We want a small hand-pumped hydraulic press for the bench, for garages and repair shops that change bearings, bushes and gears and now do it with a hammer or send the work out. It needs at least 45 kN of push and 110 mm of travel. Parts up to 240 mm wide and 100 mm tall must go in, with hubs up to 75 mm across hanging down through the bed. Small bearings on 14 and 25 mm shafts need support close round the shaft. At 45 kN I don't want more than 400 N at the hand, and the full 110 mm should take no more than 80 pumps. When the user lets the pressure off, it has to go back up by itself. Somebody will keep pumping against a seized part, so it mustn't be possible to pump it past what the frame can stand.

One person has to carry it, so keep it under 30 kg. With the handle off it gets 420 mm of width, 370 mm of depth and 850 mm of height. For jobs up to 25 kN it should stand loose on a level bench. For heavier ones it gets bolted down: the benches have two slots along the back, 50 mm apart, for M8 bolts. These places are damp and unheated, with oil and grease about.

Plan on 4,000 a year. We want the hydraulics to be our own, so that we can sell seals and spares. We have what any workshop-equipment maker has: saws, lasers, presses and brakes, lathes, mills and grinders, welding and coating, and suppliers for castings, forgings, mouldings, springs, heat treatment and standard hardware.

---

## What the frame must carry

I rate the press at 53.4 kN, six short tons, so 45 kN is reached with margin. A relief valve will open at 110% of that. With its screw turned fully home it can reach about 124%, or 66 kN. That is the load the frame must survive.

## Getting a downward push from an upright jack

A hand jack draws its oil from the foot of its reservoir. Hung upside down under a top beam, it would draw air. Put under the bed, it would lift the work while the user tries to steady it. So the jack stands upright on a plate and pushes up against a fixed header. The header stays still, and the jack, plate and a 20 mm rod go down together. The price is that the pump handle travels down too.

Two extension springs hang the plate from the frame. Each pulls 77 N raised and 77 + 1.33 x 130 = 250 N at full stroke. Raised, the pair gives 154 N against an estimated 58 N of moving weight and 27 N of seal drag, so the rod returns when the release opens.

The rod's shoulder bears under the plate, so its weld is outside the load path. A 10 mm stud passes through and centres the jack. The shoulder carries 53.4 kN on 231 mm², or 231 MPa. Two guides, 86 mm apart, hold the rod with 0.5 mm of play all round.

## A short header on sloping straps

Straight posts up to a full-width header are the obvious frame. With bolts 308 mm apart, a 50 x 20 mm header would see 22.5 kN x 154 mm / 8,333 mm³ = 416 MPa at only 45 kN, and yield. It would have to be about 70 mm deep.

Instead, four straps lean in by 10° to a header with bolts 156 mm apart. At rating it sees 26.7 kN x 78 mm / 8,333 mm³ = 250 MPa, and 310 MPa at 66 kN, against 345 MPa for S355 plate of this thickness.

Each 40 x 4 mm strap carries 13.6 kN, or 126 MPa beside its 13 mm hole. The lean pulls the pair of posts on each side inward with 26.7 x tan 10° = 4.7 kN. The upper crossbeam, which is needed for a rod guide anyway, takes that in compression.

The straps are also joggled, from the header's faces out to the posts. The lower bends sit by the post tops. The upper ones sit by M6 bolts that tie front and rear straps together and also anchor the springs.

## Bed, pins and small work

The bed is two 55 x 35 x 5 mm channels, 84 mm apart, with their webs facing each other. Each carries half the load over 308 mm: 13.35 kN x 154 mm / 9,360 mm³ = 220 MPa, so it is S355.

Two 14 mm pins of 42CrMo4 hold it at either of two heights, 62 mm apart. Each has a shoulder at the rear and a spring clip through its front end. Without the clip a pin could work out, and the bed drop with the work on it. The model shows the clips lying beside the press, as they do while the bed is moved. The gap under the raised rod is then 111 or 49 mm, which saves pumping on low work. Two loose 20 mm plates bridge the bed. Notch to notch, they close round a shaft with a 16 or 30 mm hole.

## Hand force against pump strokes

A 36 mm bore needs 525 bar at rating. The plunger's stroke is 14.4 mm, and its diameter decides both hand targets:

- 12 mm gives 14.4 x (12/36)² = 1.6 mm a stroke, or 69 pumps for 110 mm.
- 10 mm gives 1.1 mm, or 99 pumps: too many.
- 14 mm would need about 435 N at 45 kN: too heavy.

With 12 mm, 45 kN puts 5 kN on the plunger. The handle is 420 mm long in two pieces, and the hand sits 375 mm from a pivot 22 mm behind the plunger. That makes 293 N, or about 320 N with friction.

An M20 screw in the ram takes up as much as 12 mm by hand. With more than 17 mm of it out and no work under the rod, the plate could land on the upper guide, whose rails yield at an estimated 3.5 kN. At 12 mm it stays 5 mm clear of the guide's bolts, at the price of more pumping on low work. About 2 mm before the end of the stroke a small hole in the cylinder spills the oil, so the ram is not driven hard into its cap.

## How the pieces are made at 4,000 a year

- **Uprights, rails, feet, bed channels:** stock sections, sawn and drilled in jigs. Holes in the angles stay clear of the root radii.
- **Straps and guides:** blanked and pierced in dies, since 16,000 straps a year repay one. Holes are wider than the strip is thick.
- **Header and plates:** laser-cut. The header's 13 mm holes are drilled.
- **Jack base and cap:** sand-cast ductile iron with 2° of draft. Cutting the base from a block would turn about half of it to chips.
- **Cylinder, ram, plunger, barrel, screws:** turned. The cylinder is honed; ram and plunger are ground.
- **Reservoir:** spun from DC01 sheet.
- **Bed, beams, header and plate:** MIG-welded, then powder coated.

Bolts, return springs, eye bolts, valve balls, O-rings, back-up rings, clevis pins, clips and plugs are bought.

## Order of assembly

Weld and coat the frame groups. Build the jack: balls, valves and pump barrel into the base, then cylinder, ram, reservoir and cap, then the plunger and its lever. Fill it, bleed it, and set and seal the relief valve on a rig.

Bolt the uprights to feet and spreaders, slide the bed on, pin it and clip the pins, and add the crossbeams. Lower the rod through its guides and stand the jack on its stud. Bolt on straps and header. Hook the springs on with their eye bolts slack, then draw these down with their nuts.

## Check against the brief

- **Push, 45 kN:** met by calculation, 53.4 kN.
- **Travel, 110 mm:** met, about 128 mm before the oil spills.
- **Work 240 wide, 100 tall:** met, 268 mm between the posts and 111 mm under the rod.
- **75 mm hub:** met, the opening is 84 mm. At the lower bed height a hub that wide can hang 57 mm below the bed surface before it meets the spreaders; at the upper, 119 mm.
- **14 and 25 mm shafts:** met, with the 16 and 30 mm notches.
- **Hand, 400 N at 45 kN:** about 320 N, friction to be tested.
- **80 pumps:** met by calculation, 69.
- **Self-return:** met on the spring figures; seal drag to be tested.
- **Overpumping:** to be proof-tested at 66 kN. Nearest to yield under a centred load are the 4 mm posts and straps where the M12 bolts bear on them, at about 350 MPa, the header, at 310 MPa, and the extension screw's 16.8 mm neck, at 299 MPa.
- **Mass, 30 kg:** met, about 26 kg.
- **Size, 420 x 370 x 850 mm with the handle off:** met, 368 x 365 x 769 mm.
- **Loose on the bench to 25 kN:** met by calculation, for a hand pushing straight down; to be tested. Without the loose plates it weighs about 23 kg. Feet as long in front as behind would give 226 N x 165 mm = 37 Nm about their front, with the hand 190 mm beyond them, and the press would tip at 196 N, about 27 kN of push. That margin is too thin, so the feet reach 35 mm further forward, for 226 N x 200 mm / 155 mm = 292 N, about 41 kN.
- **Bench slots:** met, two 9 mm holes 50 mm apart at the rear of each foot.
- **Damp:** to be tested. The bare ram and plunger and the blackened pins, return springs, handle and loose plates need oiling.
- **Unheated, with oil and grease about:** cold oil is thicker and slows the return, which is to be tested in the cold. The gaskets are NBR, which stands oil and grease; the O-rings must be ordered in it too.
- **Our own hydraulics, seals and spares:** met as drawn. The jack is built from our own castings and turned parts, its cap unscrews, and its gaskets, O-rings and back-up rings are separate pieces that can be sold singly.

One weak spot remains:

- There is no guard. The rod comes down only while a hand pumps or turns the screw, and the user wears eye protection. A bearing can burst, so a clear screen must cover the front of the work; its thickness and fixing have to be worked out and tested.

The model that follows doesn't yet have the screen. Please don't put the press on sale until it is in.

design.py (build123d, millimetres) builds the pieces and their assembly, and ends with product, the parts list, where each made piece names the folder of its shop programs. Part 1 of 2:

FILE: design.py
"""Six-ton benchtop A-frame press: a bottle jack on a spring-hung plate drives a rod down onto a pinned bed."""
from math import acos, asin, atan2, cos, degrees, hypot, pi, radians, sin, sqrt, tan

from build123d import *


# Hardware: size -> clearance hole, across flats, head height, nut height, washer bore, outside and thickness
METRIC = {6: (6.6, 10, 4, 5.2, 6.4, 12, 1.6), 10: (11, 16, 6.4, 8.4, 10.5, 20, 2), 12: (13, 18, 7.5, 10.8, 13, 24, 2.5)}
lock_nut_h = 7  # the anchor bolts span the gap between the straps, so their nuts lock and are only snugged
hex_edge = 0.06  # height of a hexagon's chamfer, in widths across flats
clear = {size: row[0] for size, row in METRIC.items()}

# Frame
edge_break = 0.25  # brushed off the cut edges of straps, feet and bed channels, which are too long to tumble
foot_len, foot_front, foot_leg, foot_t, foot_bolt_y, foot_bolt_z = 365, 200, 25, 3, 14, 14  # longer in front, where the hand pushes down
bench_hole, bench_bolt_x, bench_bolt_y, bench_pitch = 9, 15, 95, 50  # it stands loose for work up to 25 kN, and for heavier work two M8 bolts at the rear of each sole hold it to the bench
root_r, root_chamfer = 3.5, 2.5  # what sits inside a 25 angle clears its root radius; the radius itself is not drawn
post_len, post_leg, post_t, post_x, post_y = 332, 40, 4, 154, 41
post_side = post_x + post_leg / 2
upper_z, lower_z, pin_z, pin_pitch = 316, 260, 98, 62
spreader_len, spreader_w, spreader_t, spreader_z = 332, 40, 4, 35  # height of its bolts
rail_len, rail_leg, rail_t, rail_bolt = 332, 25, 3, 15
rail_y = post_y - post_t
tie_x, tie_leg, tie_len = 119, 20, 2 * (rail_y - rail_t)
tie_ridge = rail_t + root_r + (tie_leg + rail_t) * sin(radians(45))
spacer_d, spacer_wall = 18, 2.5  # tubes between the rails, which the through bolts clamp
guide_len, guide_w, guide_t, guide_bolt_y, corner_r = 76, 40, 4, 22, 2
header_x, header_z, header_h, header_t = 78, 744, 50, 20
ring_d, ring_wall, ring_h = 40, 2.5, 13
strap_w, strap_t, strap_r, strap_top_flat, strap_low_flat, anchor_drop = 40, 4, 8, 52, 24, 41  # each bend lies next to what holds it straight
strap_span, strap_set = hypot(post_x - header_x, header_z - upper_z), post_y - header_t / 2
strap_lean = atan2(post_x - header_x, header_z - upper_z)
anchor_x, anchor_z = header_x + anchor_drop * sin(strap_lean), header_z - anchor_drop * cos(strap_lean)

# Bed
bed_len, bed_h, bed_flange, bed_t, bed_y, bed_pin_drop = 368, 55, 35, 5, 42, 14
bed_top = pin_z + bed_pin_drop
bed_tie_x, bed_tie_h, bed_tie_t, bed_tie_drop = 105, 35, 5, 9
pin_d, pin_len, pin_chamfer, pin_hole, pin_grip_d, pin_grip = 14, 112, 1.5, 15, 17, 55
pin_clip_wire, pin_clip_hole, pin_clip_at, pin_clip_tip, pin_clip_loop = 3, 3.5, 98, 12, 26  # it sits just outside the front channel's web
arbor_len, arbor_w, arbor_t, arbor_notches, arbor_y = 130, 70, 20, (16, 30), 120  # they bridge the bed under small work

# Plate, rod and return springs
plate_len, plate_w, plate_t, plate_z = 195, 100, 6, 495
rod_d, rod_len, rod_chamfer, rod_play = 20, 266, 1, 1
stud_d, stud_h, recess_d, recess_h = 10, 3, 11, 3.5  # the rod's end stands through the plate and centres the jack's sole
eye_r, eye_wire, eye_shank, eye_thread, eye_z = 10.5, 6, 56, 41, 511
# 60 close-wound coils and two reduced loops: each spring pulls 77 N with the jack closed and 266 N with the plate at its lowest
spring_d, spring_wire, spring_free, spring_rate, spring_tension, hook_r = 19.6, 2.5, 171.5, 1.33, 55, 6
spring_z = eye_z + eye_r - (eye_wire + spring_wire) / 2
spring_len = anchor_z + 3 + spring_wire / 2 - spring_z

# Jack: z from the underside of its base, the pump toward +x, the release toward -y
jack_turn, stroke, rated = -14, 130, 53400
flange_w, flange_len, flange_t, base_d, base_h, draft_angle = 98, 106, 8, 84, 42, 2
rib_t, rib_h, rib_reach, rib_angle, cast_fillet = 7, 33, 59, 37, 2
seat_z, floor_z, gasket_t, gasket_gap = 39, 24, 1.5, 1.2
shell_d, shell_t, shell_r, shell_faced = 72, 2, 13, 1.5
fill_d, fill_z = 8, 105  # oil filler at the back, above the shell's foot
bore, cyl_body_d, cyl_d, cyl_pitch, cyl_threads, cyl_run_out = 36, 50, 45, 1.5, (14, 16.5), 3  # M45 x 1.5 at foot and top
cyl_land, cyl_pilot_d, cyl_pilot, bypass_d, washer_t, washer_bore = 2, 43, 5.5, 1.5, 1.5, 28
rated_bar = round(10 * rated / (pi * bore**2 / 4))
cap_z, cap_d, cap_t, cap_af, cap_h = 178, 62, 6, 50, 15
spigot_d, spigot_h, relief_d, relief_w, cap_seal_z, vent_d, vent_z = 52, 16, 46.2, 5, 6, 2, -3.5
seat_d, neck_d, cyl_lead_in = shell_d + 0.5, spigot_d + 0.5, (0.8, 2.5)
lower_gasket, upper_gasket = (shell_d + 0.2, shell_d - 7), (spigot_d + 7.2, spigot_d + 0.2)
shell_len, cyl_len = cap_z - seat_z - 2 * gasket_gap, cap_z - floor_z - washer_t
ram_d, ram_top, saddle_d, play = 30, 206, 34, 0.08
nose_d, nose_h, piston_seal_z = 12, 2, 6
cyl_holes = [(stroke + piston_seal_z - washer_t, bypass_d), (cyl_len + vent_z, vent_d)]
piston_h, ram_len = cap_z - floor_z - stroke, ram_top - floor_z
saddle_h = header_z - header_h / 2 - plate_z - ram_top
# The M20 extension screw runs the saddle up into its ring, as far as its stop. With over 17 of it out, the plate could reach the upper guide
screw_d, screw_pitch, screw_len, screw_travel = 20, 2.5, 47, 12
stop_d, stop_pitch, stop_len, stop_drop, stop_tip = 4, 0.7, 6, 5, 8.7
screw_neck_d, screw_neck = 16.8, stop_drop + stop_d / 2 + screw_travel
ram_mouth_d, ram_mouth, ram_tapped = screw_d + 0.5, 2 * stop_drop, screw_len + 5
piston_cord, cap_cord, backup_t = 2.65, 1.8, 1.2  # the ram's O-rings are squeezed only 11 to 12%, so that the springs close it
groove_depth, groove_w = {1.5: 1.15, 1.8: 1.55, 2: 1.6, 2.65: 2.35}, {1.5: 2, 1.8: 2.4, 2: 2.7, 2.65: 3.6}  # O-ring grooves by cord

# Pump
pump_x, pump_boss_d = 51, 30
pump_floor, pump_thread, pump_pitch = 27, 16, 1.5  # M16 x 1.5
pump_tapped = base_h - pump_floor - 1.5 * pump_pitch
barrel_af, barrel_h, barrel_neck_d, barrel_neck, barrel_collar = 19, 40, 18, 7, 3
barrel_stud, barrel_land, barrel_relief, barrel_nose_d, barrel_port, barrel_depth = 13, 1.2, 4.2, 13, 4, 36  # the land centres the washer
barrel_z = base_h + washer_t
barrel_top, barrel_nose = barrel_z + barrel_h, barrel_z - pump_floor - 1
plunger_d, plunger_len, plunger_head, plunger_seal_z, plunger_chamfer = 12, 51, 8, 3, 0.8
pivot_d, pivot_hole, pivot_pitch, lug_y, lug_z, lug_t = 8, 8.1, 22, 26, 28, 8.4
clip_groove_d, clip_d, clip_t, pin_float = 6, 12, 0.7, 0.5
fold_r, fold_t, link_r, link_end, link_w, link_web_gap = 3, 2, 8, 10, 12, 14
socket_d, socket_wall, socket_nose, socket_rise, socket_tilt = 27, 4.5, 29, 28, 9
socket_bore, socket_depth = 20.5, 56  # drilled to a shoulder that stops the handle
ear_gap, ear_r, ear_corner, yoke_bend = 12.6, 10, 7, -8
ear_w, yoke_rear = ear_gap + 2 * fold_t, pivot_pitch + ear_r
ear_top, web_top = socket_rise - sqrt(socket_d**2 - ear_gap**2) / 2, socket_rise - socket_d / 2
link_len = hypot(lug_y - pivot_pitch, barrel_top + ear_r - lug_z)

# Valves and oil ways; each ball is tapped in once to form its seat
ball_d, ball_pocket, ball_seat, ball_lift = 5, 6, 3, 1.5
gallery_d, gallery_z, pressure_y, suction_y, delivery_x, well_r, block_x, plug_d = 5, 12, 5, -4, 13, 27.5, 67, 6
delivery_z, suction_z = floor_z - ball_lift - ball_d / 2, pump_floor + 1 - ball_lift - ball_d / 2
port_d, port_len, port_lead_in, port_thread, port_pitch = 12, 9.5, 13, 10, 1  # M10 x 1 behind a reamed sealing bore
lead_in_d, lead_in_angle, lead_in_r = 13.5, 20, 1  # the overload port opens wider than its O-ring even where the cast face falls away
lead_in_len = (lead_in_d - port_d) / 2 / tan(radians(lead_in_angle))
release_tapped, overload_tapped = 21, 28.5
stem_len, stem_seal_at, stem_root_d, stem_relief = 19.5, 3, 8.4, (7, 9.5)
release_y, release_z, release_dip, release_ball_at, release_boss_d = -48, 24, 15, 28.5, 22
release_stem, release_head_d, release_tip_d, release_pocket, release_turn = 12, 10, 5, 7, 720
cross_pin_d, cross_pin_len, cross_pin_at = 3, 22, -7.5
overload_x, overload_ball_d, overload_seat, overload_ball_at, slot_w, slot_depth = -57, 3, 2, 55.5, 2, 2
overload_sunk, overload_spare, seal_cap_d, seal_cap_len = 6, 1.3, 14, 3.5  # the screw is set on a rig with thread lock, and capped
follower_af, follower_h, follower_stem_d, follower_stem, follower_cup, overload_lift = 7, 5, 5, 10, 2.6, 1.5
valve_spring_d, valve_spring_wire, valve_spring_coils, valve_spring_free = 8.4, 1.6, 12, 40.4  # 181 N: opens at 110% of the rating, 124% with its screw home
valve_spring_len = overload_ball_at - (overload_ball_d * sqrt(2) - follower_cup) / 2 - follower_h - stem_len

# Two-piece handle
handle_d, handle_len, handle_spigot_d, handle_spigot = 20, 170, 16.7, 50
key_d, key_depth, notch_w, notch_depth = 10.5, 10, 4, 7
handle_lean, handle_swing, handle_x = 30, 24, -143
extension_d, extension_len, extension_wall = 22, 300, 2.5
bayonet_d, bayonet_len, bayonet_proud, bayonet_at, bayonet_slot, bayonet_turn = 4, 12, 2.5, 10, 5, 4.5
bayonet_z = handle_len - handle_spigot + bayonet_at

BOTTOM, TOP = (Align.CENTER, Align.CENTER, Align.MIN), (Align.CENTER, Align.CENTER, Align.MAX)
X, Y, Z = Vector(1, 0, 0), Vector(0, 1, 0), Vector(0, 0, 1)
release_mouth, release_way = Vector(0, release_y, release_z), Y.rotate(Axis.X, -release_dip)
overload_mouth = Vector(overload_x, pressure_y, gallery_z)
overload_port, overload_bore = overload_mouth + X * overload_sunk, overload_sunk + stem_relief[0] + overload_spare


def point_len(d):
    """Length of the point of a 118 degree drill."""
    return d / 2 / tan(radians(59))


def drilled(at, along, d, depth, tap=0, tap_depth=0, countersink=0, **_):
    """What a drill, and a tap or countersink after it, take away; depth is to the end of the full diameter."""
    with BuildPart(mode=Mode.PRIVATE) as hole:
        with BuildSketch(Plane.XZ):
            Polygon((0, -1), (d / 2, -1), (d / 2, depth), (0, depth + point_len(d)), align=None)
            if tap:
                Polygon((0, -1), (tap / 2, -1), (tap / 2, tap_depth), (0, tap_depth), align=None)
            if countersink:
                Polygon((0, 0), (countersink / 2, 0), (0, countersink / 2), align=None)
        revolve(axis=Axis.Z)
    return Plane(at, z_dir=along).location * hole.part


def seat_depth(ball_at, ball, seat, pocket):
    """Depth of a pocket whose point leaves a seat on which the ball's centre lies at ball_at."""
    return ball_at + sqrt(ball**2 - seat**2) / 2 - point_len(pocket - seat)


# Oil ways drilled from above
down_holes = [
    dict(at=(pump_x, suction_y, pump_floor), d=ball_pocket, depth=seat_depth(pump_floor - suction_z, ball_d, ball_seat, ball_pocket)),
    dict(at=(delivery_x, pressure_y, floor_z), d=ball_pocket, depth=seat_depth(floor_z - delivery_z, ball_d, ball_seat, ball_pocket)),
    dict(at=(pump_x, suction_y, pump_floor), d=ball_seat, depth=pump_floor - gallery_z),  # suction seat
    dict(at=(pump_x, pressure_y, pump_floor), d=ball_seat, depth=pump_floor - gallery_z),  # pump outlet
    dict(at=(delivery_x, pressure_y, floor_z), d=ball_seat, depth=floor_z - gallery_z),  # delivery seat
    dict(at=(0, -10, floor_z), d=ball_seat, depth=11),  # cylinder to release
    dict(at=(well_r, suction_y, seat_z), d=4, depth=seat_z - gallery_z),  # reservoir to suction
    dict(at=(0, -well_r, seat_z), d=4, depth=20),  # release to reservoir
    dict(at=(-well_r, pressure_y, seat_z), d=4, depth=seat_z - gallery_z),  # overload valve to reservoir
]
# Oil ways and ports drilled from the sides
port = dict(d=port_thread - port_pitch, tap=port_thread, pitch=port_pitch)
side_holes = [
    dict(at=(block_x, pressure_y, gallery_z), along=-X, d=gallery_d, depth=block_x - delivery_x + 3, tap=plug_d, tap_depth=plug_d + 3),
    dict(at=(block_x, suction_y, gallery_z), along=-X, d=gallery_d, depth=block_x - well_r + 2, tap=plug_d, tap_depth=plug_d + 3),
    dict(at=release_mouth, along=release_way, d=port_d, depth=port_len, countersink=port_lead_in),
    dict(at=release_mouth, along=release_way, depth=release_tapped + 2.5, tap_depth=release_tapped, **port),
    dict(at=release_mouth, along=release_way, d=release_pocket, depth=seat_depth(release_ball_at, ball_d, ball_seat, release_pocket)),
    dict(at=release_mouth + release_way * release_ball_at, along=release_way, d=ball_seat, depth=12.5),
    dict(at=overload_mouth, along=X, d=port_d, depth=overload_bore),
    dict(at=overload_mouth, along=X, depth=seat_depth(overload_sunk + overload_ball_at, overload_ball_d, overload_seat, port["d"]), tap_depth=overload_tapped, **port),
    dict(at=overload_port + X * (overload_ball_at - 3), along=X, d=overload_seat, depth=9),
    dict(at=(pump_x + lug_t / 2, lug_y, lug_z), along=-X, d=pivot_hole, depth=lug_t + 1),
]
bench_holes = [(bench_bolt_x, bench_bolt_y), (bench_bolt_x, bench_bolt_y + bench_pitch)]
upright_holes = [(upper_z, clear[12]), (lower_z, clear[10]), (pin_z + pin_pitch, pin_hole), (pin_z, pin_hole), (spreader_z, clear[10])]


def turned(*outline):
    """A round piece from its (radius, z) outline."""
    with BuildPart(mode=Mode.PRIVATE) as piece:
        with BuildSketch(Plane.XZ):
            Polygon(*outline, align=None)
        revolve(axis=Axis.Z)
    return piece.part


def tube(outside, inside, length):
    with BuildPart(mode=Mode.PRIVATE) as piece:
        Cylinder(outside / 2, length, align=BOTTOM)
        Cylinder(inside / 2, length, align=BOTTOM, mode=Mode.SUBTRACT)
    return piece.part


def hexagon(af, height):
    """A hexagon with its corners turned off at 30 degrees."""
    edge = af * hex_edge
    with BuildPart(mode=Mode.PRIVATE) as piece:
        with BuildSketch():
            RegularPolygon(af / 2, 6, major_radius=False)
        extrude(amount=height)
        corner = af / 2 + edge / tan(radians(30))
        add(turned((0, 0), (af / 2, 0), (corner, edge), (corner, height - edge), (af / 2, height), (0, height)), mode=Mode.INTERSECT)
    return piece.part


def angle_bar(plane, leg, wall, length):
    """Stock angle with its heel on the plane's z axis."""
    with BuildPart(mode=Mode.PRIVATE) as bar:
        with BuildSketch(plane):
            Polygon((0, 0), (leg, 0), (leg, wall), (wall, wall), (wall, leg), (0, leg), align=None)
        extrude(amount=length)
    return bar.part


def cross_holes(plane, d, *places):
    """Through holes square to a plane of the piece in hand."""
    return [(plane.location * Pos(*place)) * Solid.make_cylinder(d / 2, 200, Plane.XY.offset(-100)) for place in places]


# ---------------------------------------------------------------- frame


def make_left_foot():
    with BuildPart() as foot:
        add(angle_bar(Plane.XZ.offset(foot_front - foot_len), foot_leg, foot_t, foot_len))
        chamfer(foot.edges().filter_by(Axis.Y, reverse=True), edge_break)
        add(cross_holes(Plane.YZ, clear[10], (-foot_bolt_y, foot_bolt_z), (foot_bolt_y, foot_bolt_z)), mode=Mode.SUBTRACT)
        add(cross_holes(Plane.XY, bench_hole, *bench_holes), mode=Mode.SUBTRACT)
    return foot.part


def make_right_foot():
    """The left one's mirror image, with the bench holes at its other end."""
    return mirror(make_left_foot(), Plane.XZ)


def make_left_upright():
    with BuildPart() as upright:
        add(angle_bar(Plane.XY, post_leg, post_t, post_len))
        with BuildSketch(Plane.XZ):
            Polygon((0, 0), (root_chamfer, 0), (0, root_chamfer), align=None)
        extrude(amount=-post_leg, mode=Mode.SUBTRACT)
        for z, d in upright_holes:
            add(cross_holes(Plane.XZ, d, (post_leg / 2, z - foot_t)), mode=Mode.SUBTRACT)
        add(cross_holes(Plane.YZ, clear[10], (post_y - foot_bolt_y, foot_bolt_z - foot_t)), mode=Mode.SUBTRACT)
    return upright.part


def make_right_upright():
    """The left one's mirror image, with the row of holes in its other leg."""
    return mirror(make_left_upright(), Plane((0, 0, 0), z_dir=X - Y))


def make_spreader():
    with BuildPart() as spreader:
        Box(spreader_len, spreader_w, spreader_t, align=BOTTOM)
        with Locations((-post_x, 0, spreader_t), (post_x, 0, spreader_t)):
            Hole(clear[10] / 2)
    return spreader.part


def make_rail(bolt):
    """One side of a crossbeam; its flat leg carries the rod guide."""
    with BuildPart() as rail:
        add(angle_bar(Plane.YZ.offset(-rail_len / 2), rail_leg, rail_t, rail_len))
        add(cross_holes(Plane.XZ, clear[bolt], (-post_x, rail_bolt), (post_x, rail_bolt)), mode=Mode.SUBTRACT)
        add(cross_holes(Plane.XY, clear[10], (0, rail_y - guide_bolt_y)), mode=Mode.SUBTRACT)
    return rail.part


def make_upper_rail():
    return make_rail(12)


def make_lower_rail():
    return make_rail(10)


def make_beam_tie():
    return angle_bar(Plane.XZ.offset(-tie_len / 2), tie_leg, rail_t, tie_len)


def make_beam_spacer():
    return tube(spacer_d, spacer_d - 2 * spacer_wall, tie_len)


def make_rod_guide():
    with BuildPart() as guide:
        with BuildSketch():
            RectangleRounded(guide_w, guide_len, corner_r)
            Circle((rod_d + rod_play) / 2, mode=Mode.SUBTRACT)
            with GridLocations(0, 2 * guide_bolt_y, 1, 2):
                Circle(clear[10] / 2, mode=Mode.SUBTRACT)
        extrude(amount=guide_t)
    return guide.part


def make_strap():
    """Joggled from the header's face out to the post's; x runs down from the top hole."""
    with BuildPart() as strap:
        with BuildLine(Plane.XZ) as middle:
            low, high = strap_t / 2, strap_set + strap_t / 2
            FilletPolyline((-strap_w, low), (strap_top_flat, low), (strap_span - strap_low_flat, high), (strap_span + strap_w, high), radius=strap_r + strap_t / 2)
        with BuildSketch(Plane.YZ.offset(-strap_w)), Locations((0, low)):
            Rectangle(strap_w, strap_t)
        sweep(path=middle.line)
        with BuildSketch(), Locations((strap_span / 2, 0)):
            SlotCenterToCenter(strap_span, strap_w)
        extrude(amount=strap_set + strap_t, mode=Mode.INTERSECT)
        chamfer(strap.edges().filter_by(Axis.Y, reverse=True).filter_by(Axis.Z, reverse=True), edge_break)
        add(cross_holes(Plane.XY, clear[12], (0, 0), (strap_span, 0)), mode=Mode.SUBTRACT)
        add(cross_holes(Plane.XY, clear[6], (anchor_drop, 0)), mode=Mode.SUBTRACT)
    return strap.part


def make_header():
    with BuildPart() as header:
        with BuildSketch():
            SlotCenterToCenter(2 * header_x, header_h)
            with GridLocations(2 * header_x, 0, 2, 1):
                Circle(clear[12] / 2, mode=Mode.SUBTRACT)
        extrude(amount=header_t)
    return header.part


def make_jack_ring():
    return tube(ring_d, ring_d - 2 * ring_wall, ring_h)


def make_bed_channel():
    with BuildPart() as channel:
        with BuildSketch(Plane.YZ):
            Rectangle(bed_h, bed_flange, align=(Align.CENTER, Align.MIN))
            with Locations((0, bed_t)):
                Rectangle(bed_h - 2 * bed_t, bed_flange, align=(Align.CENTER, Align.MIN), mode=Mode.SUBTRACT)
        extrude(amount=bed_len / 2, both=True)
        chamfer(channel.edges().filter_by(Axis.X, reverse=True), edge_break)
        add(cross_holes(Plane.XY, pin_hole, *[(x, bed_h / 2 - bed_pin_drop) for x in (-post_x, post_x)]), mode=Mode.SUBTRACT)
    return channel.part


def make_bed_tie():
    with BuildPart() as tie:
        Box(bed_tie_t, 2 * bed_y, bed_tie_h, align=TOP)
    return tie.part


def make_bed_pin():
    """Its grip stands out past the bed's flanges, its shoulder on the web sets its depth, and a clip through its far end keeps it in."""
    with BuildPart() as pin:
        Cylinder(pin_d / 2, pin_len, align=BOTTOM)
        Cylinder(pin_grip_d / 2, pin_grip, align=TOP)
        ends = pin.edges().filter_by(GeomType.CIRCLE).sort_by(Axis.Z)
        chamfer([ends[0], ends[-1]], pin_chamfer)
        add(cross_holes(Plane.YZ, pin_clip_hole, (0, pin_clip_at)), mode=Mode.SUBTRACT)
    return pin.part


def make_arbor_plate():
    """Two of them, notch to notch, carry a bearing or gear and let its shaft through."""
    with BuildPart() as plate:
        with BuildSketch():
            RectangleRounded(arbor_len, arbor_w, 2 * corner_r)
            for side, d in zip((-1, 1), arbor_notches):
                with Locations((0, side * arbor_w / 2)):
                    Circle(d / 2, mode=Mode.SUBTRACT)
        extrude(amount=arbor_t)
    return plate.part


def make_jack_plate():
    with BuildPart() as plate:
        with BuildSketch():
            RectangleRounded(plate_len, plate_w, corner_r)
            Circle(stud_d / 2 + 0.15, mode=Mode.SUBTRACT)
            with GridLocations(2 * anchor_x, 0, 2, 1):
                Circle(clear[6] / 2, mode=Mode.SUBTRACT)
        extrude(amount=plate_t)
    return plate.part


def make_press_rod():
    with BuildPart() as rod:
        Cylinder(rod_d / 2, rod_len, align=BOTTOM)
        Cylinder(stud_d / 2, rod_len + plate_t + stud_h, align=BOTTOM)
        ends = rod.edges().filter_by(GeomType.CIRCLE).sort_by(Axis.Z)
        chamfer([ends[0], ends[-1]], rod_chamfer)
    return rod.part


# ---------------------------------------------------------------- jack


def pad(x0, x1, y0, y1, height, corner, edge):
    """A cast block with draft and a rounded top."""
    with BuildPart(mode=Mode.PRIVATE) as block:
        with BuildSketch(), Locations(((x0 + x1) / 2, (y0 + y1) / 2)):
            RectangleRounded(x1 - x0, y1 - y0, corner)
        extrude(amount=height, taper=draft_angle)
        fillet(block.edges().group_by(Axis.Z)[-1], edge)
    return block.part


def base_casting(stock=0):
    """The jack's base as cast, with stock on the top of its bosses."""
    height = base_h + stock
    with BuildPart() as rib:
        add(pad(-rib_t / 2, rib_t / 2, 0, rib_reach + 4, rib_h + 4, 2.5, 1))
        split(bisect_by=Plane((0, rib_reach, flange_t), z_dir=(0, rib_h - flange_t, rib_reach - base_d / 2)), keep=Keep.BOTTOM)
    with BuildPart() as drum:
        with BuildSketch():
            Circle(base_d / 2)
        extrude(amount=height, taper=draft_angle)
    with BuildPart() as release_boss:
        with BuildSketch(Plane(release_mouth, x_dir=X, z_dir=-release_way)):
            with BuildLine():
                arch = CenterArc((0, 0), release_boss_d / 2, 2 * draft_angle, 180 - 4 * draft_angle)
                Polyline(arch @ 1, arch @ 1 + (arch % 1) * release_z, arch @ 0 - (arch % 0) * release_z, arch @ 0)
            make_face()
        extrude(amount=-16)
        add(drum.part)
        split(bisect_by=Plane.XY.offset(flange_t - 1.5))
        wall = release_boss.faces().filter_by(GeomType.CONE).sort_by(SortBy.AREA)[-1]
        fillet(wall.edges().filter_by_position(Axis.Z, flange_t, height - 1).filter_by_position(Axis.Y, release_y, -base_d / 4), cast_fillet)
    with BuildPart() as pump_boss:
        with BuildSketch():
            SlotCenterPoint((base_d / 2, 0), (pump_x, 0), pump_boss_d)
        extrude(amount=height, taper=draft_angle)
    with BuildPart() as casting:
        add(pad(-flange_w / 2, flange_w / 2, -flange_len / 2, flange_len / 2, flange_t, 8, 2.5))
        add(drum.part)
        for turn in (rib_angle, -rib_angle):
            with PolarLocations(0, 2, turn):
                add(rib.part)
        boss = casting.faces().filter_by(GeomType.CONE).sort_by(SortBy.AREA)[-1]
        deck = casting.faces().filter_by(Plane.XY).sort_by(Axis.Z)[1]
        fillet({*boss.edges().filter_by_position(Axis.Z, 0, height - 1), *deck.inner_wires()[0].edges()}, cast_fillet)
        for block in (
                pad(overload_x, -base_d / 4, pressure_y - 11, pressure_y + 11, 25, 6, 4.5),  # holds the overload valve
                pump_boss.part,
                pad(pump_x - 14, block_x, -13, 14, 21, 4, 2.5),  # takes the plugs of the galleries
                pad(pump_x - lug_t / 2, pump_x + lug_t / 2, 0, lug_y + 12, lug_z + 11, 3.5, 2)):  # the link's lug
            add(block)
            fillet(casting.edges(Select.NEW).filter_by_position(Axis.Z, 0.1, height - 0.1), cast_fillet)
        add(release_boss.part)
    return casting.part


def overload_lead_in():
    """Cutter for the mouth of the overload port: a cone that eases the O-ring in, blended into the sealing bore."""
    with BuildPart(mode=Mode.PRIVATE) as cutter:
        with BuildSketch(Plane.XZ) as section:
            Polygon((0, 0), (lead_in_d / 2, 0), (port_d / 2, lead_in_len), (port_d / 2, overload_sunk), (0, overload_sunk), align=None)
            fillet(section.vertices().sort_by(Axis.Y)[2], lead_in_r)
        revolve(axis=Axis.Z)
    return Plane(overload_mouth, z_dir=X).location * cutter.part


def make_jack_base():
    with BuildPart() as base:
        add(base_casting())
        seat_r, thread_r, core_r, relief_r = seat_d / 2, cyl_d / 2, (cyl_d - cyl_pitch) / 2, relief_d / 2
        add(turned((0, floor_z), (core_r, floor_z), (core_r, floor_z + 1), (relief_r, floor_z + 1), (relief_r, floor_z + relief_w), (thread_r, floor_z + relief_w),
                   (thread_r, seat_z), (seat_r, seat_z), (seat_r, base_h), (0, base_h)), mode=Mode.SUBTRACT)
        with Locations((pump_x, 0, base_h)):
            CounterBoreHole((pump_thread - pump_pitch) / 2, pump_thread / 2, pump_tapped, base_h - pump_floor)
        Cylinder(recess_d / 2, recess_h, align=BOTTOM, mode=Mode.SUBTRACT)
        for hole in down_holes:
            add(drilled(along=-Z, **hole), mode=Mode.SUBTRACT)
        for hole in side_holes:
            add(drilled(**hole), mode=Mode.SUBTRACT)
        add(overload_lead_in(), mode=Mode.SUBTRACT)
    return base.part


def make_cylinder_washer():
    """Seals the cylinder's foot, and overhangs the delivery ball to keep it in its pocket."""
    return tube(cyl_d - 2, washer_bore, washer_t)


def make_cylinder():
    """The cap seats on its top, so that 250 Nm on the cap's hexagon beds its narrow foot in the copper washer.
    The piston's seal uncovers the lower hole just before the end of the stroke; the upper one vents the room above the piston."""
    r, out, body, pilot = bore / 2, cyl_d / 2, cyl_body_d / 2, cyl_pilot_d / 2
    low, high = cyl_threads[0] + cyl_run_out, cyl_len - cyl_threads[1] - cyl_run_out
    with BuildPart() as cylinder:
        add(turned((r, 0), (r + cyl_land, 0), (out, out - r - cyl_land), (out, low), (body, low + body - out), (body, high - body + out), (out, high),
                   (out, cyl_len - cyl_pilot - out + pilot), (pilot, cyl_len - cyl_pilot), (pilot, cyl_len), (r + cyl_lead_in[0], cyl_len), (r, cyl_len - cyl_lead_in[1])))
        for z, d in cyl_holes:
            add(drilled((0, out, z), -Y, d, out - r + 1), mode=Mode.SUBTRACT)
    return cylinder.part


def make_lower_gasket():
    return tube(*lower_gasket, gasket_t)


def make_upper_gasket():
    return tube(*upper_gasket, gasket_t)


def make_reservoir():
    with BuildPart() as shell:
        Cylinder(shell_d / 2, shell_len + shell_faced, align=BOTTOM)
        fillet(shell.edges().sort_by(Axis.Z)[-1], shell_r)
        offset(amount=-shell_t, openings=shell.faces().sort_by(Axis.Z)[0])
        split(bisect_by=Plane.XY.offset(shell_len), keep=Keep.BOTTOM)
        Cylinder(neck_d / 2, shell_len, align=BOTTOM, mode=Mode.SUBTRACT)
        add(drilled((0, shell_d / 2, fill_z), -Y, fill_d, 4), mode=Mode.SUBTRACT)
    return shell.part


def cap_casting(stock=0):
    """The cap as cast; z = 0 is the face that clamps the reservoir."""
    with BuildPart() as casting:
        with BuildSketch():
            Circle(cap_d / 2)
        extrude(amount=cap_t, taper=draft_angle)
        fillet(casting.edges().group_by(Axis.Z)[-1], 1.5)
        with BuildSketch(Plane.XY.offset(cap_t)) as flats:
            RegularPolygon(cap_af / 2, 6, major_radius=False)
            fillet(flats.vertices(), 4)
        extrude(amount=cap_h - cap_t + stock, taper=draft_angle)
    return casting.part


def make_cap():
    with BuildPart() as cap:
        add(cap_casting())
        add(turned((cap_af / 2 - 2, cap_h), (cap_d / 2, cap_h - 4), (cap_d / 2, cap_h)), mode=Mode.SUBTRACT)
        Cylinder(spigot_d / 2, spigot_h, align=TOP)
        guide, groove, seal_top = ram_d / 2, ram_d / 2 + groove_depth[cap_cord], cap_seal_z + groove_w[cap_cord]
        add(turned((0, -spigot_h), (cyl_d / 2, -spigot_h), (cyl_d / 2, -relief_w), (relief_d / 2, -relief_w), (relief_d / 2, 0), (guide, 0), (guide, cap_seal_z),
                   (groove, cap_seal_z), (groove, seal_top), (guide, seal_top), (guide, cap_h), (0, cap_h)), mode=Mode.SUBTRACT)
        add(drilled((0, spigot_d / 2, vent_z), -Y, vent_d, 4), mode=Mode.SUBTRACT)  # vents the room above the piston
    return cap.part


def seal_groove(d, cord, z, backup=0):
    """Cutter for an O-ring's groove in a piece that runs in a bore of d."""
    return Pos(0, 0, z) * tube(d + 1, d - 2 * groove_depth[cord], groove_w[cord] + backup)


def make_ram():
    with BuildPart() as ram:
        rod, piston = (ram_d - play) / 2, (bore - play) / 2
        add(turned((0, 0), (nose_d / 2, 0), (nose_d / 2, nose_h), (piston - 1, nose_h), (piston, nose_h + 1), (piston, piston_h), (rod, piston_h),
                   (rod, ram_len - 2), (rod - 0.8, ram_len), (0, ram_len)))
        add(seal_groove(bore, piston_cord, piston_seal_z, backup_t), mode=Mode.SUBTRACT)
        add(drilled((0, 0, ram_len), -Z, screw_d - screw_pitch, ram_tapped + 2 * screw_pitch, screw_d, ram_tapped), mode=Mode.SUBTRACT)
        add(drilled((0, 0, ram_len), -Z, ram_mouth_d, ram_mouth), mode=Mode.SUBTRACT)
        add(drilled((0, rod, ram_len - stop_drop), -Y, stop_d, stop_len), mode=Mode.SUBTRACT)
    return ram.part


def make_extension_screw():
    """Its saddle is knurled; the stop screw's tip runs in its neck and meets the end of the thread."""
    r, neck, head = screw_d / 2, screw_neck_d / 2, saddle_d / 2
    return turned((0, -screw_len), (r - 2, -screw_len), (r, 2 - screw_len), (r, -screw_neck), (neck, -screw_neck), (neck, 0), (head, 0), (head, saddle_h - 1), (head - 1, saddle_h), (0, saddle_h))


def make_pump_barrel():
    with BuildPart() as barrel:
        add(Pos(0, 0, barrel_neck) * hexagon(barrel_af, barrel_h - barrel_neck))
        Cylinder(barrel_neck_d / 2, barrel_neck, align=BOTTOM)
        Cylinder(barrel_af / 2, barrel_collar, align=BOTTOM)
        r, nose = pump_thread / 2, barrel_nose_d / 2
        add(turned((0, 0), (r, 0), (r, -barrel_land), (r - 1.1, -barrel_land), (r - 1.1, -barrel_relief), (r, -barrel_relief), (r, 1.5 - barrel_stud), (nose, -barrel_stud), (nose, -barrel_nose), (0, -barrel_nose)))
        add(drilled((0, 0, barrel_h), -Z, plunger_d, barrel_depth), mode=Mode.SUBTRACT)
        Cylinder(barrel_port / 2, 2 * barrel_h, mode=Mode.SUBTRACT)
        with Locations((0, 0, barrel_h)):
            CounterSinkHole(plunger_d / 2, plunger_d / 2 + 0.6, 2, 60)
    return barrel.part


def make_plunger():
    with BuildPart() as plunger:
        Cylinder((plunger_d - play / 2) / 2, plunger_len, align=BOTTOM)
        chamfer(plunger.edges().filter_by(GeomType.CIRCLE), plunger_chamfer)
        add(seal_groove(plunger_d, 2, plunger_seal_z, backup_t), mode=Mode.SUBTRACT)
        add(cross_holes(Plane.YZ, pivot_hole, (0, plunger_len - plunger_head)), mode=Mode.SUBTRACT)
    return plunger.part


def make_socket():
    with BuildPart() as socket:
        add(tube(socket_d, socket_d - 2 * socket_wall, socket_nose + yoke_rear))
        add(drilled((0, 0, 0), Z, socket_bore, socket_depth), mode=Mode.SUBTRACT)
    return socket.part


def make_socket_yoke():
    """Folded round the plunger's head and welded under the socket; the origin is the plunger's pin."""
    with BuildPart() as yoke:
        with BuildSketch(Plane.YZ) as ear:
            with Locations((yoke_bend, -ear_r)):
                Rectangle(yoke_rear - yoke_bend, ear_r + ear_top, align=(Align.MIN, Align.MIN))
            fillet(ear.vertices().group_by(Axis.Y)[0].sort_by(Axis.X)[-1], ear_corner)
        extrude(amount=ear_w / 2, both=True)
        with BuildSketch(Plane.XY.offset(-ear_r)):
            RectangleRounded(ear_w, 2 * (fold_r + fold_t - yoke_bend), fold_r + fold_t)
        extrude(amount=ear_r + web_top)
        with BuildSketch(Plane.XY.offset(-ear_r)), Locations((0, yoke_bend - fold_r)):
            RectangleRounded(ear_gap, 2 * yoke_rear, fold_r, align=(Align.CENTER, Align.MIN))
        extrude(amount=ear_r + ear_top, mode=Mode.SUBTRACT)
        add(cross_holes(Plane.YZ, pivot_hole, (0, 0), (pivot_pitch, 0)), mode=Mode.SUBTRACT)
    return yoke.part


def make_link():
    """A folded channel that straddles the base's lug; the origin is its lower pin."""
    back = link_r + fold_r + fold_t
    with BuildPart() as link:
        with BuildSketch(Plane.YZ), Locations((0, link_len / 2)):
            Rectangle(2 * link_r, link_len)
            with GridLocations(0, link_len, 1, 2):
                Circle(link_end)
        extrude(amount=link_w / 2, both=True)
        Box(link_w - 2 * fold_t, 2 * link_end, 3 * link_len, mode=Mode.SUBTRACT)
        with BuildSketch(Plane.XY.offset(link_web_gap)) as web:
            Rectangle(link_w, back, align=(Align.CENTER, Align.MIN))
            fillet(web.vertices().group_by(Axis.Y)[-1], fold_r + fold_t)
            RectangleRounded(link_w - 2 * fold_t, 2 * (back - fold_t), fold_r, mode=Mode.SUBTRACT)
        extrude(amount=link_len - 2 * link_web_gap)
        add(cross_holes(Plane.YZ, pivot_hole, (0, 0), (0, link_len)), mode=Mode.SUBTRACT)
    return link.part


def port_screw():
    """Outline shared by the two valve screws, z inward from the port's mouth: sealing land, then M10 x 1."""
    land, groove, r = (port_d - play) / 2, port_d / 2 - groove_depth[1.5], port_thread / 2
    seal_end, root = stem_seal_at + groove_w[1.5], stem_root_d / 2
    return [(land, stem_seal_at), (groove, stem_seal_at), (groove, seal_end), (land, seal_end), (land, stem_relief[0]), (root, stem_relief[0]), (root, stem_relief[1]),
            (r, stem_relief[1]), (r, stem_len - (r - root)), (root, stem_len)]


def make_release_screw():
    tip, land, head = release_ball_at - ball_d / 2, (port_d - play) / 2, release_head_d / 2
    with BuildPart() as screw:
        add(turned((0, -release_stem), (head - 0.5, -release_stem), (head, 0.5 - release_stem), (head, -1), (land, 0), *port_screw(),
                   (release_tip_d / 2, stem_len), (release_tip_d / 2, tip), (0, tip)))
        add(cross_holes(Plane.YZ, cross_pin_d, (0, cross_pin_at)), mode=Mode.SUBTRACT)
    return screw.part


def make_overload_screw():
    land = (port_d - play) / 2
    with BuildPart() as screw:
        add(turned((0, -slot_depth), (land - 0.5, -slot_depth), (land, 0.5 - slot_depth), *port_screw(), (0, stem_len)))
        Box(port_d, slot_w, slot_depth, align=TOP, mode=Mode.SUBTRACT)
    return screw.part


def make_follower():
    """Carries the overload ball in a cup; its corners guide it, oil passes its flats, and its stem centres the spring."""
    with BuildPart() as follower:
        add(hexagon(follower_af, follower_h))
        add(turned((0, follower_h), (follower_cup / 2, follower_h), (0, follower_h - follower_cup / 2)), mode=Mode.SUBTRACT)
        Cylinder(follower_stem_d / 2, follower_stem, align=TOP)
        chamfer(follower.edges().filter_by(GeomType.CIRCLE).sort_by(Axis.Z)[0], 0.5)
    return follower.part


def make_overload_spring():
    return tube(valve_spring_d, valve_spring_d - 2 * valve_spring_wire, valve_spring_len)


def make_handle():
    """Its plain end goes into the socket, and the notch there turns the release screw."""
    r, spigot = handle_d / 2, handle_spigot_d / 2
    with BuildPart() as handle:
        add(turned((0, 0), (r - 0.5, 0), (r, 0.5), (r, handle_len - handle_spigot - 2), (spigot, handle_len - handle_spigot),
                   (spigot, handle_len - 0.8), (spigot - 0.8, handle_len), (0, handle_len)))
        add(drilled((0, 0, 0), Z, key_d, key_depth), mode=Mode.SUBTRACT)
        Box(handle_d, notch_w, notch_depth, align=BOTTOM, mode=Mode.SUBTRACT)
        add(drilled((spigot, 0, bayonet_z), -X, bayonet_d, bayonet_len - bayonet_proud), mode=Mode.SUBTRACT)
    return handle.part


def make_handle_extension():
    """Goes over the handle's spigot; a short turn locks its slot on the bayonet pin."""
    with BuildPart() as extension:
        add(tube(extension_d, extension_d - 2 * extension_wall, extension_len))
        with BuildSketch(Plane.YZ):
            SlotCenterPoint((0, 0), (0, bayonet_at), bayonet_slot)
            SlotCenterPoint((bayonet_turn / 2, bayonet_at), (bayonet_turn, bayonet_at), bayonet_slot)
        extrude(amount=extension_d, mode=Mode.SUBTRACT)
    return extension.part


# ---------------------------------------------------------------- bought


def bolt(d, length):
    with BuildPart() as piece:
        add(hexagon(*METRIC[d][1:3]))
        add(turned((0, 0), (d / 2, 0), (d / 2, 0.6 - length), (d / 2 - 0.6, -length), (0, -length)))
    return piece.part


def nut(d):
    with BuildPart() as piece:
        add(hexagon(METRIC[d][1], METRIC[d][3]))
        Hole(d / 2)
    return piece.part


def lock_nut(d):
    """With a nylon insert."""
    with BuildPart() as piece:
        add(nut(d))
        add(turned((d / 2, METRIC[d][3]), (0.47 * METRIC[d][1], METRIC[d][3]), (0.4 * METRIC[d][1], lock_nut_h), (d / 2, lock_nut_h)))
    return piece.part


def washer(d):
    return tube(METRIC[d][5], METRIC[d][4], METRIC[d][6])


def eye_bolt():
    with BuildPart() as piece:
        Torus(eye_r, eye_wire / 2, rotation=(0, 90, 0))
        with Locations((0, 0, -eye_r - 1)):
            Cylinder(eye_wire / 2 - 0.01, eye_shank - eye_r - 1, align=TOP)
    return piece.part


def return_spring():
    """The coils as a tube that cones down to a loop at each end; the fitted length runs to the middle of the loops' wire."""
    out, neck, low, high = spring_d / 2, hook_r + spring_wire / 2, 1.5 * hook_r, spring_len - 1.5 * hook_r
    side = [(neck, low), (out, low + hook_r), (out, high - hook_r), (neck, high)]
    with BuildPart() as piece:
        add(turned(*side, *[(r - spring_wire, z) for r, z in reversed(side)]))
        with Locations((0, 0, hook_r), (0, 0, spring_len - hook_r)):
            Torus(hook_r, 0.48 * spring_wire, rotation=(90, 0, 0))
        Cylinder(spring_d, spring_len, align=BOTTOM, mode=Mode.INTERSECT)
    return piece.part


def clevis_pin(grip):
    r, root, near, far = pivot_d / 2, clip_groove_d / 2, grip + pin_float, grip + pin_float + clip_t + 0.05
    return turned((0, 2), (r + 1.5, 2), (r + 2, 1.5), (r + 2, 0), (r, 0), (r, -near), (root, -near), (root, -far), (r, -far), (r, -far - 1.5), (0, -far - 1.5))


def e_clip():
    with BuildPart() as piece:
        add(tube(clip_d, clip_groove_d, clip_t))
        Box(clip_d, 0.85 * clip_groove_d, 2, align=(Align.MIN, Align.CENTER, Align.CENTER), mode=Mode.SUBTRACT)
    return piece.part


def o_ring(inside, cord):
    return Torus((inside + cord) / 2, cord / 2)


def pin_clip():
    """One leg goes through the bed pin; the other passes under it, drawn without the bend that grips the pin."""
    under = -(pin_d + pin_clip_wire) / 2 - 0.1
    with BuildPart() as piece:
        with BuildLine(Plane.XZ) as middle:
            FilletPolyline((-pin_clip_tip, 0), (pin_clip_loop, 0), (pin_clip_loop, under), (-pin_d / 2, under), radius=pin_clip_wire)
        with BuildSketch(Plane.YZ.offset(-pin_clip_tip)):
            Circle(pin_clip_wire / 2)
        sweep(path=middle.line)
    return piece.part


def backup_ring(d, cord):
    """Cut through on a slant, so that it springs over the land into its groove."""
    with BuildPart() as piece:
        add(tube(d, d - 2 * groove_depth[cord], backup_t))
        Box(d, 0.1, 4 * backup_t, rotation=(45, 0, 0), align=(Align.MIN, Align.CENTER, Align.CENTER), mode=Mode.SUBTRACT)
    return piece.part


def socket_screw(d, length):
    with BuildPart() as piece:
        add(turned((0, 0), (d / 2, 0), (d / 2, 0.12 * d - length), (0.38 * d, -length), (0, -length)))
        with BuildSketch():
            RegularPolygon(d / 4, 6, major_radius=False)
        extrude(amount=-0.39 * length, mode=Mode.SUBTRACT)
    return piece.part


def spring_pin(d, length):
    """Drawn as driven and without its slot; free, it is 0.4 larger"""
    return tube(d, 0.6 * d, length)


def seal_cap():
    """Its ribs are drawn as squeezed in the bore"""
    r, rim = port_d / 2 + 0.02, seal_cap_d / 2
    return turned((0, -1), (rim, -1), (rim, 0), (r, 0), (r, seal_cap_len), (r - 1, seal_cap_len), (r - 1, 0), (0, 0))


def fill_plug():
    r = fill_d / 2 + 0.3
    return turned((0, 2.5), (r + 1, 2.5), (r + 2.5, 1.5), (r + 2.5, 0), (r, 0), (r, -shell_t - 0.3), (r + 0.7, -shell_t - 0.8), (r - 1, -shell_t - 4), (0, -shell_t - 4))


if __name__ == "__main__":
    jack = Pos(0, 0, plate_z) * Rot(0, 0, jack_turn)
    sides = (-1, 1)

    def at(*p):
        """A point of the jack, in the press."""
        return tuple((jack * Pos(*p)).position)

    def way(v):
        return tuple(v.rotate(Axis.Z, jack_turn))

    def facing(p, z_dir, x_dir=None):
        return Plane(p, x_dir=x_dir or (Y if abs(Vector(z_dir).X) > 0.9 else X), z_dir=z_dir).location

    # Bolted joints: the face under the head, the way out of it, and the grip; the washer lies under the nut
    header_bolts = [(Vector(s * header_x, -header_t / 2 - strap_t, header_z), -Y, header_t + 2 * strap_t) for s in sides]
    upper_bolts = [(Vector(s * post_x, -post_y - strap_t, upper_z), -Y, 2 * (post_y + strap_t)) for s in sides]
    lower_bolts = [(Vector(s * post_x, -post_y, lower_z), -Y, 2 * post_y) for s in sides]
    spreader_bolts = [(Vector(s * post_x, f * post_y, spreader_z), Y * f, post_t + spreader_t) for f in sides for s in sides]
    foot_bolts = [(Vector(s * (post_side + foot_t), f * foot_bolt_y, foot_bolt_z), X * s, foot_t + post_t) for s in sides for f in sides]
    guide_bolts = [(Vector(0, f * guide_bolt_y, z + up * (rail_bolt + guide_t)), Z * up, guide_t + rail_t) for z, up in ((upper_z, 1), (lower_z, -1)) for f in sides]
    anchor_bolts = [(Vector(s * anchor_x, header_t / 2 + strap_t, anchor_z), Y, header_t + 2 * strap_t) for s in sides]
    eye_bolts = [(Vector(s * anchor_x, 0, plate_z), Z, plate_t) for s in sides]

    def heads(joints, d, length):
        piece = bolt(d, length)
        return [facing(p, out) * piece for p, out, _ in joints]

    def washers(joints, d):
        piece = washer(d)
        return [facing(p - out * grip, -out) * piece for p, out, grip in joints]

    def nuts(joints, d, kind=nut, washed=True):
        piece = kind(d)
        return [facing(p - out * (grip + washed * METRIC[d][6]), -out) * piece for p, out, grip in joints]

    # The pump's linkage as drawn, and the angle at which the link meets the barrel
    def linkage(tilt):
        """Lean of the link and height of the plunger's pin, with the socket raised by tilt."""
        lean = asin((lug_y - pivot_pitch * cos(radians(tilt))) / link_len)
        return degrees(lean), lug_z + link_len * cos(lean) + pivot_pitch * sin(radians(tilt))

    reach = (lug_y - barrel_af / 2, barrel_top - 0.5 - lug_z)
    top_tilt = degrees(acos((lug_y - link_len * sin(atan2(*reach) - asin(link_r / hypot(*reach)))) / pivot_pitch))
    link_lean, pivot_z = linkage(socket_tilt)
    plunger_z = pivot_z + plunger_head - plunger_len
    link_pin = (lug_y - link_len * sin(radians(link_lean)), lug_z + link_len * cos(radians(link_lean)))
    socket = jack * Pos(pump_x, 0, pivot_z) * Rot(-socket_tilt, 0, 0)
    pivots = [(0, pivot_z, ear_w), (*link_pin, ear_w), (lug_y, lug_z, link_w)]
    release, overload = jack * facing(release_mouth, release_way), jack * facing(overload_port, X)

    handle_way = Z.rotate(Axis.X, -handle_lean).rotate(Axis.Z, -handle_swing)
    handle_z, off_edge = handle_d / 2 * sin(radians(handle_lean)), X.cross(handle_way).normalized()
    handle_foot = Vector(handle_x, bed_y + (handle_d / 2 - (handle_z - bed_top) * off_edge.Z) / off_edge.Y, handle_z)
    handle_side = Z.cross(handle_way).normalized()
    handle = facing(handle_foot, handle_way, handle_side)

    left_upright, right_upright, strap, beam_tie, ball = make_left_upright(), make_right_upright(), make_strap(), make_beam_tie(), Sphere(ball_d / 2)
    beams = [Pos(0, 0, upper_z + rail_bolt) * Rot(0, 180, 0), Pos(0, 0, lower_z - rail_bolt)]
    both = [Rot(0, 0, 0), Rot(0, 0, 180)]
    assembly = Compound(children=[
        Pos(-post_side - foot_t, 0, 0) * make_left_foot(),  # Left foot-1
        Pos(post_side + foot_t, 0, 0) * Rot(0, 0, 180) * make_right_foot(),  # Right foot-1
        *[turn * Pos(-post_side, -post_y, foot_t) * left_upright for turn in both],  # Left upright
        *[turn * Pos(post_side, -post_y, foot_t) * Rot(0, 0, 90) * right_upright for turn in both],  # Right upright
        *[turn * facing((0, -rail_y, spreader_z), Y) * make_spreader() for turn in both],  # Spreader
        *[turn * beams[0] * Pos(0, -rail_y, 0) * make_upper_rail() for turn in both],  # Upper rail
        *[turn * beams[1] * Pos(0, -rail_y, 0) * make_lower_rail() for turn in both],  # Lower rail
        *[beam * turn * Pos(tie_x, 0, tie_ridge) * Rot(0, 135, 0) * beam_tie for beam in beams for turn in both],  # Beam tie
        *[facing((s * post_x, tie_len / 2, z), -Y) * make_beam_spacer() for z in (upper_z, lower_z) for s in sides],  # Beam spacer
        *[beam * Pos(0, 0, -guide_t) * make_rod_guide() for beam in beams],  # Rod guide
        *[facing((s * header_x, f * header_t / 2, header_z), Y * f, (s * sin(strap_lean), 0, -cos(strap_lean))) * strap for f in sides for s in sides],  # Strap
        facing((0, header_t / 2, header_z), -Y) * make_header(),  # Header-1
        Pos(0, 0, header_z - header_h / 2 - ring_h) * make_jack_ring(),  # Jack ring-1
        *[turn * facing((0, -bed_y, bed_top - bed_h / 2), -Y) * make_bed_channel() for turn in both],  # Bed channel
        *[Pos(s * bed_tie_x, 0, bed_top - bed_tie_drop) * make_bed_tie() for s in sides],  # Bed tie
        *[facing((s * post_x, bed_y + bed_t, pin_z), -Y) * make_bed_pin() for s in sides],  # Bed pin
        *[Pos(s * 40, arbor_y / 2, pin_clip_wire / 2) * Rot(90, 0, 0) * pin_clip() for s in sides],  # Pin clip
        Pos(0, 0, plate_z - plate_t) * make_jack_plate(),  # Jack plate-1
        Pos(0, 0, plate_z - plate_t - rod_len) * make_press_rod(),  # Press rod-1
        *[Pos(s * anchor_x, 0, spring_z) * return_spring() for s in sides],  # Return spring
        *[Pos(s * anchor_x, 0, eye_z) * eye_bolt() for s in sides],  # Eye bolt
        *heads(header_bolts, 12, 45),  # Header bolt
        *heads(upper_bolts, 12, 110),  # Upper beam bolt
        *heads(lower_bolts, 10, 100),  # Lower beam bolt
        *heads(spreader_bolts + foot_bolts + guide_bolts, 10, 20),  # Short bolt
        *heads(anchor_bolts, 6, 40),  # Anchor bolt
        *washers(header_bolts + upper_bolts, 12),  # Washer M12
        *washers(spreader_bolts + foot_bolts + lower_bolts, 10),  # Washer M10
        *washers(anchor_bolts, 6),  # Washer M6
        *nuts(header_bolts + upper_bolts, 12),  # Nut M12
        *nuts(spreader_bolts + foot_bolts + lower_bolts, 10) + nuts(guide_bolts, 10, washed=False),  # Nut M10
        *nuts(anchor_bolts, 6, lock_nut),  # Lock nut M6
        *nuts(eye_bolts, 6, washed=False),  # Nut M6
        jack * make_jack_base(),  # Jack base-1
        jack * Pos(0, 0, floor_z) * make_cylinder_washer(),  # Cylinder washer-1
        jack * Pos(0, 0, floor_z + washer_t) * make_cylinder(),  # Cylinder-1
        jack * Pos(0, 0, seat_z) * make_lower_gasket(),  # Lower gasket-1
        jack * Pos(0, 0, seat_z + gasket_gap) * make_reservoir(),  # Reservoir-1
        jack * facing((0, shell_d / 2, seat_z + gasket_gap + fill_z), Y) * fill_plug(),  # Fill plug-1
        jack * Pos(0, 0, cap_z - gasket_t) * make_upper_gasket(),  # Upper gasket-1
        jack * Pos(0, 0, cap_z) * make_cap(),  # Cap-1
        jack * Pos(0, 0, cap_z + cap_seal_z + groove_w[cap_cord] / 2) * o_ring(29.5, cap_cord),  # Cap seal-1
        jack * Pos(0, 0, floor_z) * make_ram(),  # Ram-1
        jack * Pos(0, 0, floor_z + piston_seal_z + groove_w[piston_cord] / 2) * o_ring(31.5, piston_cord),  # Piston seal-1
        jack * Pos(0, 0, floor_z + piston_seal_z + groove_w[piston_cord]) * backup_ring(bore, piston_cord),  # Piston back-up ring-1
        jack * Pos(0, 0, ram_top) * make_extension_screw(),  # Extension screw-1
        jack * facing((0, stop_tip + stop_len, ram_top - stop_drop), Y) * socket_screw(stop_d, stop_len),  # Stop screw-1
        jack * Pos(pump_x, 0, base_h) * tube(pump_thread + 4, pump_thread + 0.2, washer_t),  # Barrel washer-1
        jack * Pos(pump_x, 0, barrel_z) * make_pump_barrel(),  # Pump barrel-1
        jack * Pos(pump_x, 0, plunger_z) * make_plunger(),  # Plunger-1
        jack * Pos(pump_x, 0, plunger_z + plunger_seal_z + groove_w[2] / 2) * o_ring(8.5, 2),  # Plunger seal-1
        jack * Pos(pump_x, 0, plunger_z + plunger_seal_z + groove_w[2]) * backup_ring(plunger_d, 2),  # Plunger back-up ring-1
        socket * make_socket_yoke(),  # Socket yoke-1
        socket * facing((0, -socket_nose, socket_rise), Y) * make_socket(),  # Socket-1
        jack * Pos(pump_x, lug_y, lug_z) * Rot(link_lean, 0, 0) * make_link(),  # Link-1
        *[jack * facing((pump_x + w / 2, y, z), X) * clevis_pin(w) for y, z, w in pivots[:2]],  # Socket pin
        jack * facing((pump_x + link_w / 2, lug_y, lug_z), X) * clevis_pin(link_w),  # Link pin-1
        *[jack * facing((pump_x - w / 2 - pin_float - 0.02, y, z), -X, -Z) * e_clip() for y, z, w in pivots],  # E-clip
        jack * Pos(pump_x, suction_y, suction_z) * ball,  # Valve ball-1
        jack * Pos(delivery_x, pressure_y, delivery_z) * ball,  # Valve ball-2
        release * Pos(0, 0, release_ball_at) * ball,  # Valve ball-3
        release * make_release_screw(),  # Release screw-1
        release * facing((-cross_pin_len / 2, 0, cross_pin_at), X) * spring_pin(cross_pin_d, cross_pin_len),  # Cross pin-1
        *[place * Pos(0, 0, stem_seal_at + groove_w[1.5] / 2) * o_ring(9.5, 1.5) for place in (release, overload)],  # Stem seal
        overload * Pos(0, 0, overload_ball_at) * Sphere(overload_ball_d / 2),  # Overload ball-1
        overload * Pos(0, 0, stem_len + valve_spring_len) * make_follower(),  # Follower-1
        overload * Pos(0, 0, stem_len) * make_overload_spring(),  # Overload spring-1
        overload * make_overload_screw(),  # Overload screw-1
        overload * Pos(0, 0, -overload_sunk) * seal_cap(),  # Overload cap-1
        *[jack * facing((block_x - 0.5, y, gallery_z), X) * socket_screw(plug_d, plug_d) for y in (pressure_y, suction_y)],  # Gallery plug
        handle * make_handle(),  # Handle-1
        handle * facing((handle_spigot_d / 2 + bayonet_proud, 0, bayonet_z), -X) * spring_pin(bayonet_d, bayonet_len),  # Bayonet pin-1
        facing((-extension_len / 2, handle_d, extension_d / 2), X) * make_handle_extension(),  # Handle extension-1
        *[Pos(s * (arbor_len / 2 + 5), arbor_y, 0) * make_arbor_plate() for s in sides],  # Arbor plate
    ])

    grey, black, jack_paint = "#7d7f81 paint", "#26282c paint", "#8b8b83 paint"
    S235, S355, FREE_CUTTING = "mild steel S235", "structural steel S355", "free-cutting steel 11SMnPb30"
    made = {
        "Left foot": (S235, grey), "Right foot": (S235, grey), "Left upright": (S355, grey), "Right upright": (S355, grey), "Spreader": (S235, grey),
        "Upper rail": (S235, grey), "Lower rail": (S235, grey), "Beam tie": (S235, grey), "Beam spacer": (S355, grey), "Rod guide": (S235, grey),
        "Strap": (S355, grey), "Header": (S355, black), "Jack ring": (S235, black),
        "Bed channel": (S355, grey), "Bed tie": (S235, grey), "Bed pin": ("alloy steel 42CrMo4", "blackened steel"), "Arbor plate": (S355, "blackened steel"),
        "Jack plate": (S355, "#4c4d50 paint"), "Press rod": (S355, black),
        "Jack base": ("ductile iron", jack_paint), "Cylinder washer": ("copper", "copper"), "Cylinder": ("steel C45", "steel"),
        "Lower gasket": ("rubber NBR", "black rubber"), "Upper gasket": ("rubber NBR", "black rubber"),
        "Reservoir": ("steel DC01", jack_paint), "Cap": ("ductile iron", jack_paint), "Ram": ("steel C45", "steel"),
        "Extension screw": ("steel C45", "zinc steel"), "Pump barrel": (FREE_CUTTING, jack_paint), "Plunger": ("steel C45", "steel"),
        "Socket": (S355, jack_paint), "Socket yoke": (S355, jack_paint), "Link": (S355, jack_paint), "Release screw": (FREE_CUTTING, "zinc steel"),
        "Follower": (FREE_CUTTING, "steel"), "Overload spring": ("spring steel", "steel"), "Overload screw": (FREE_CUTTING, "zinc steel"),
        "Handle": ("steel C45", "blackened steel"), "Handle extension": (S355, "blackened steel"),
    }
    standard = {
        "Header bolt": "ISO4017 M12x45", "Upper beam bolt": "ISO4017 M12x110", "Lower beam bolt": "ISO4017 M10x100",
        "Short bolt": "ISO4017 M10x20", "Anchor bolt": "ISO4017 M6x40", "Lock nut M6": "ISO7040 M6",
        **{f"Washer M{d}": f"ISO7089 M{d}" for d in METRIC}, **{f"Nut M{d}": f"ISO4032 M{d}" for d in METRIC},
        "E-clip": "DIN6799 6", "Valve ball": "BALL 5", "Overload ball": "BALL 3", "Stop screw": "ISO4026 M4x6",
        "Cap seal": "ORING 29.5x1.8", "Piston seal": "ORING 31.5x2.65", "Plunger seal": "ORING 8.5x2", "Stem seal": "ORING 9.5x1.5",
    }
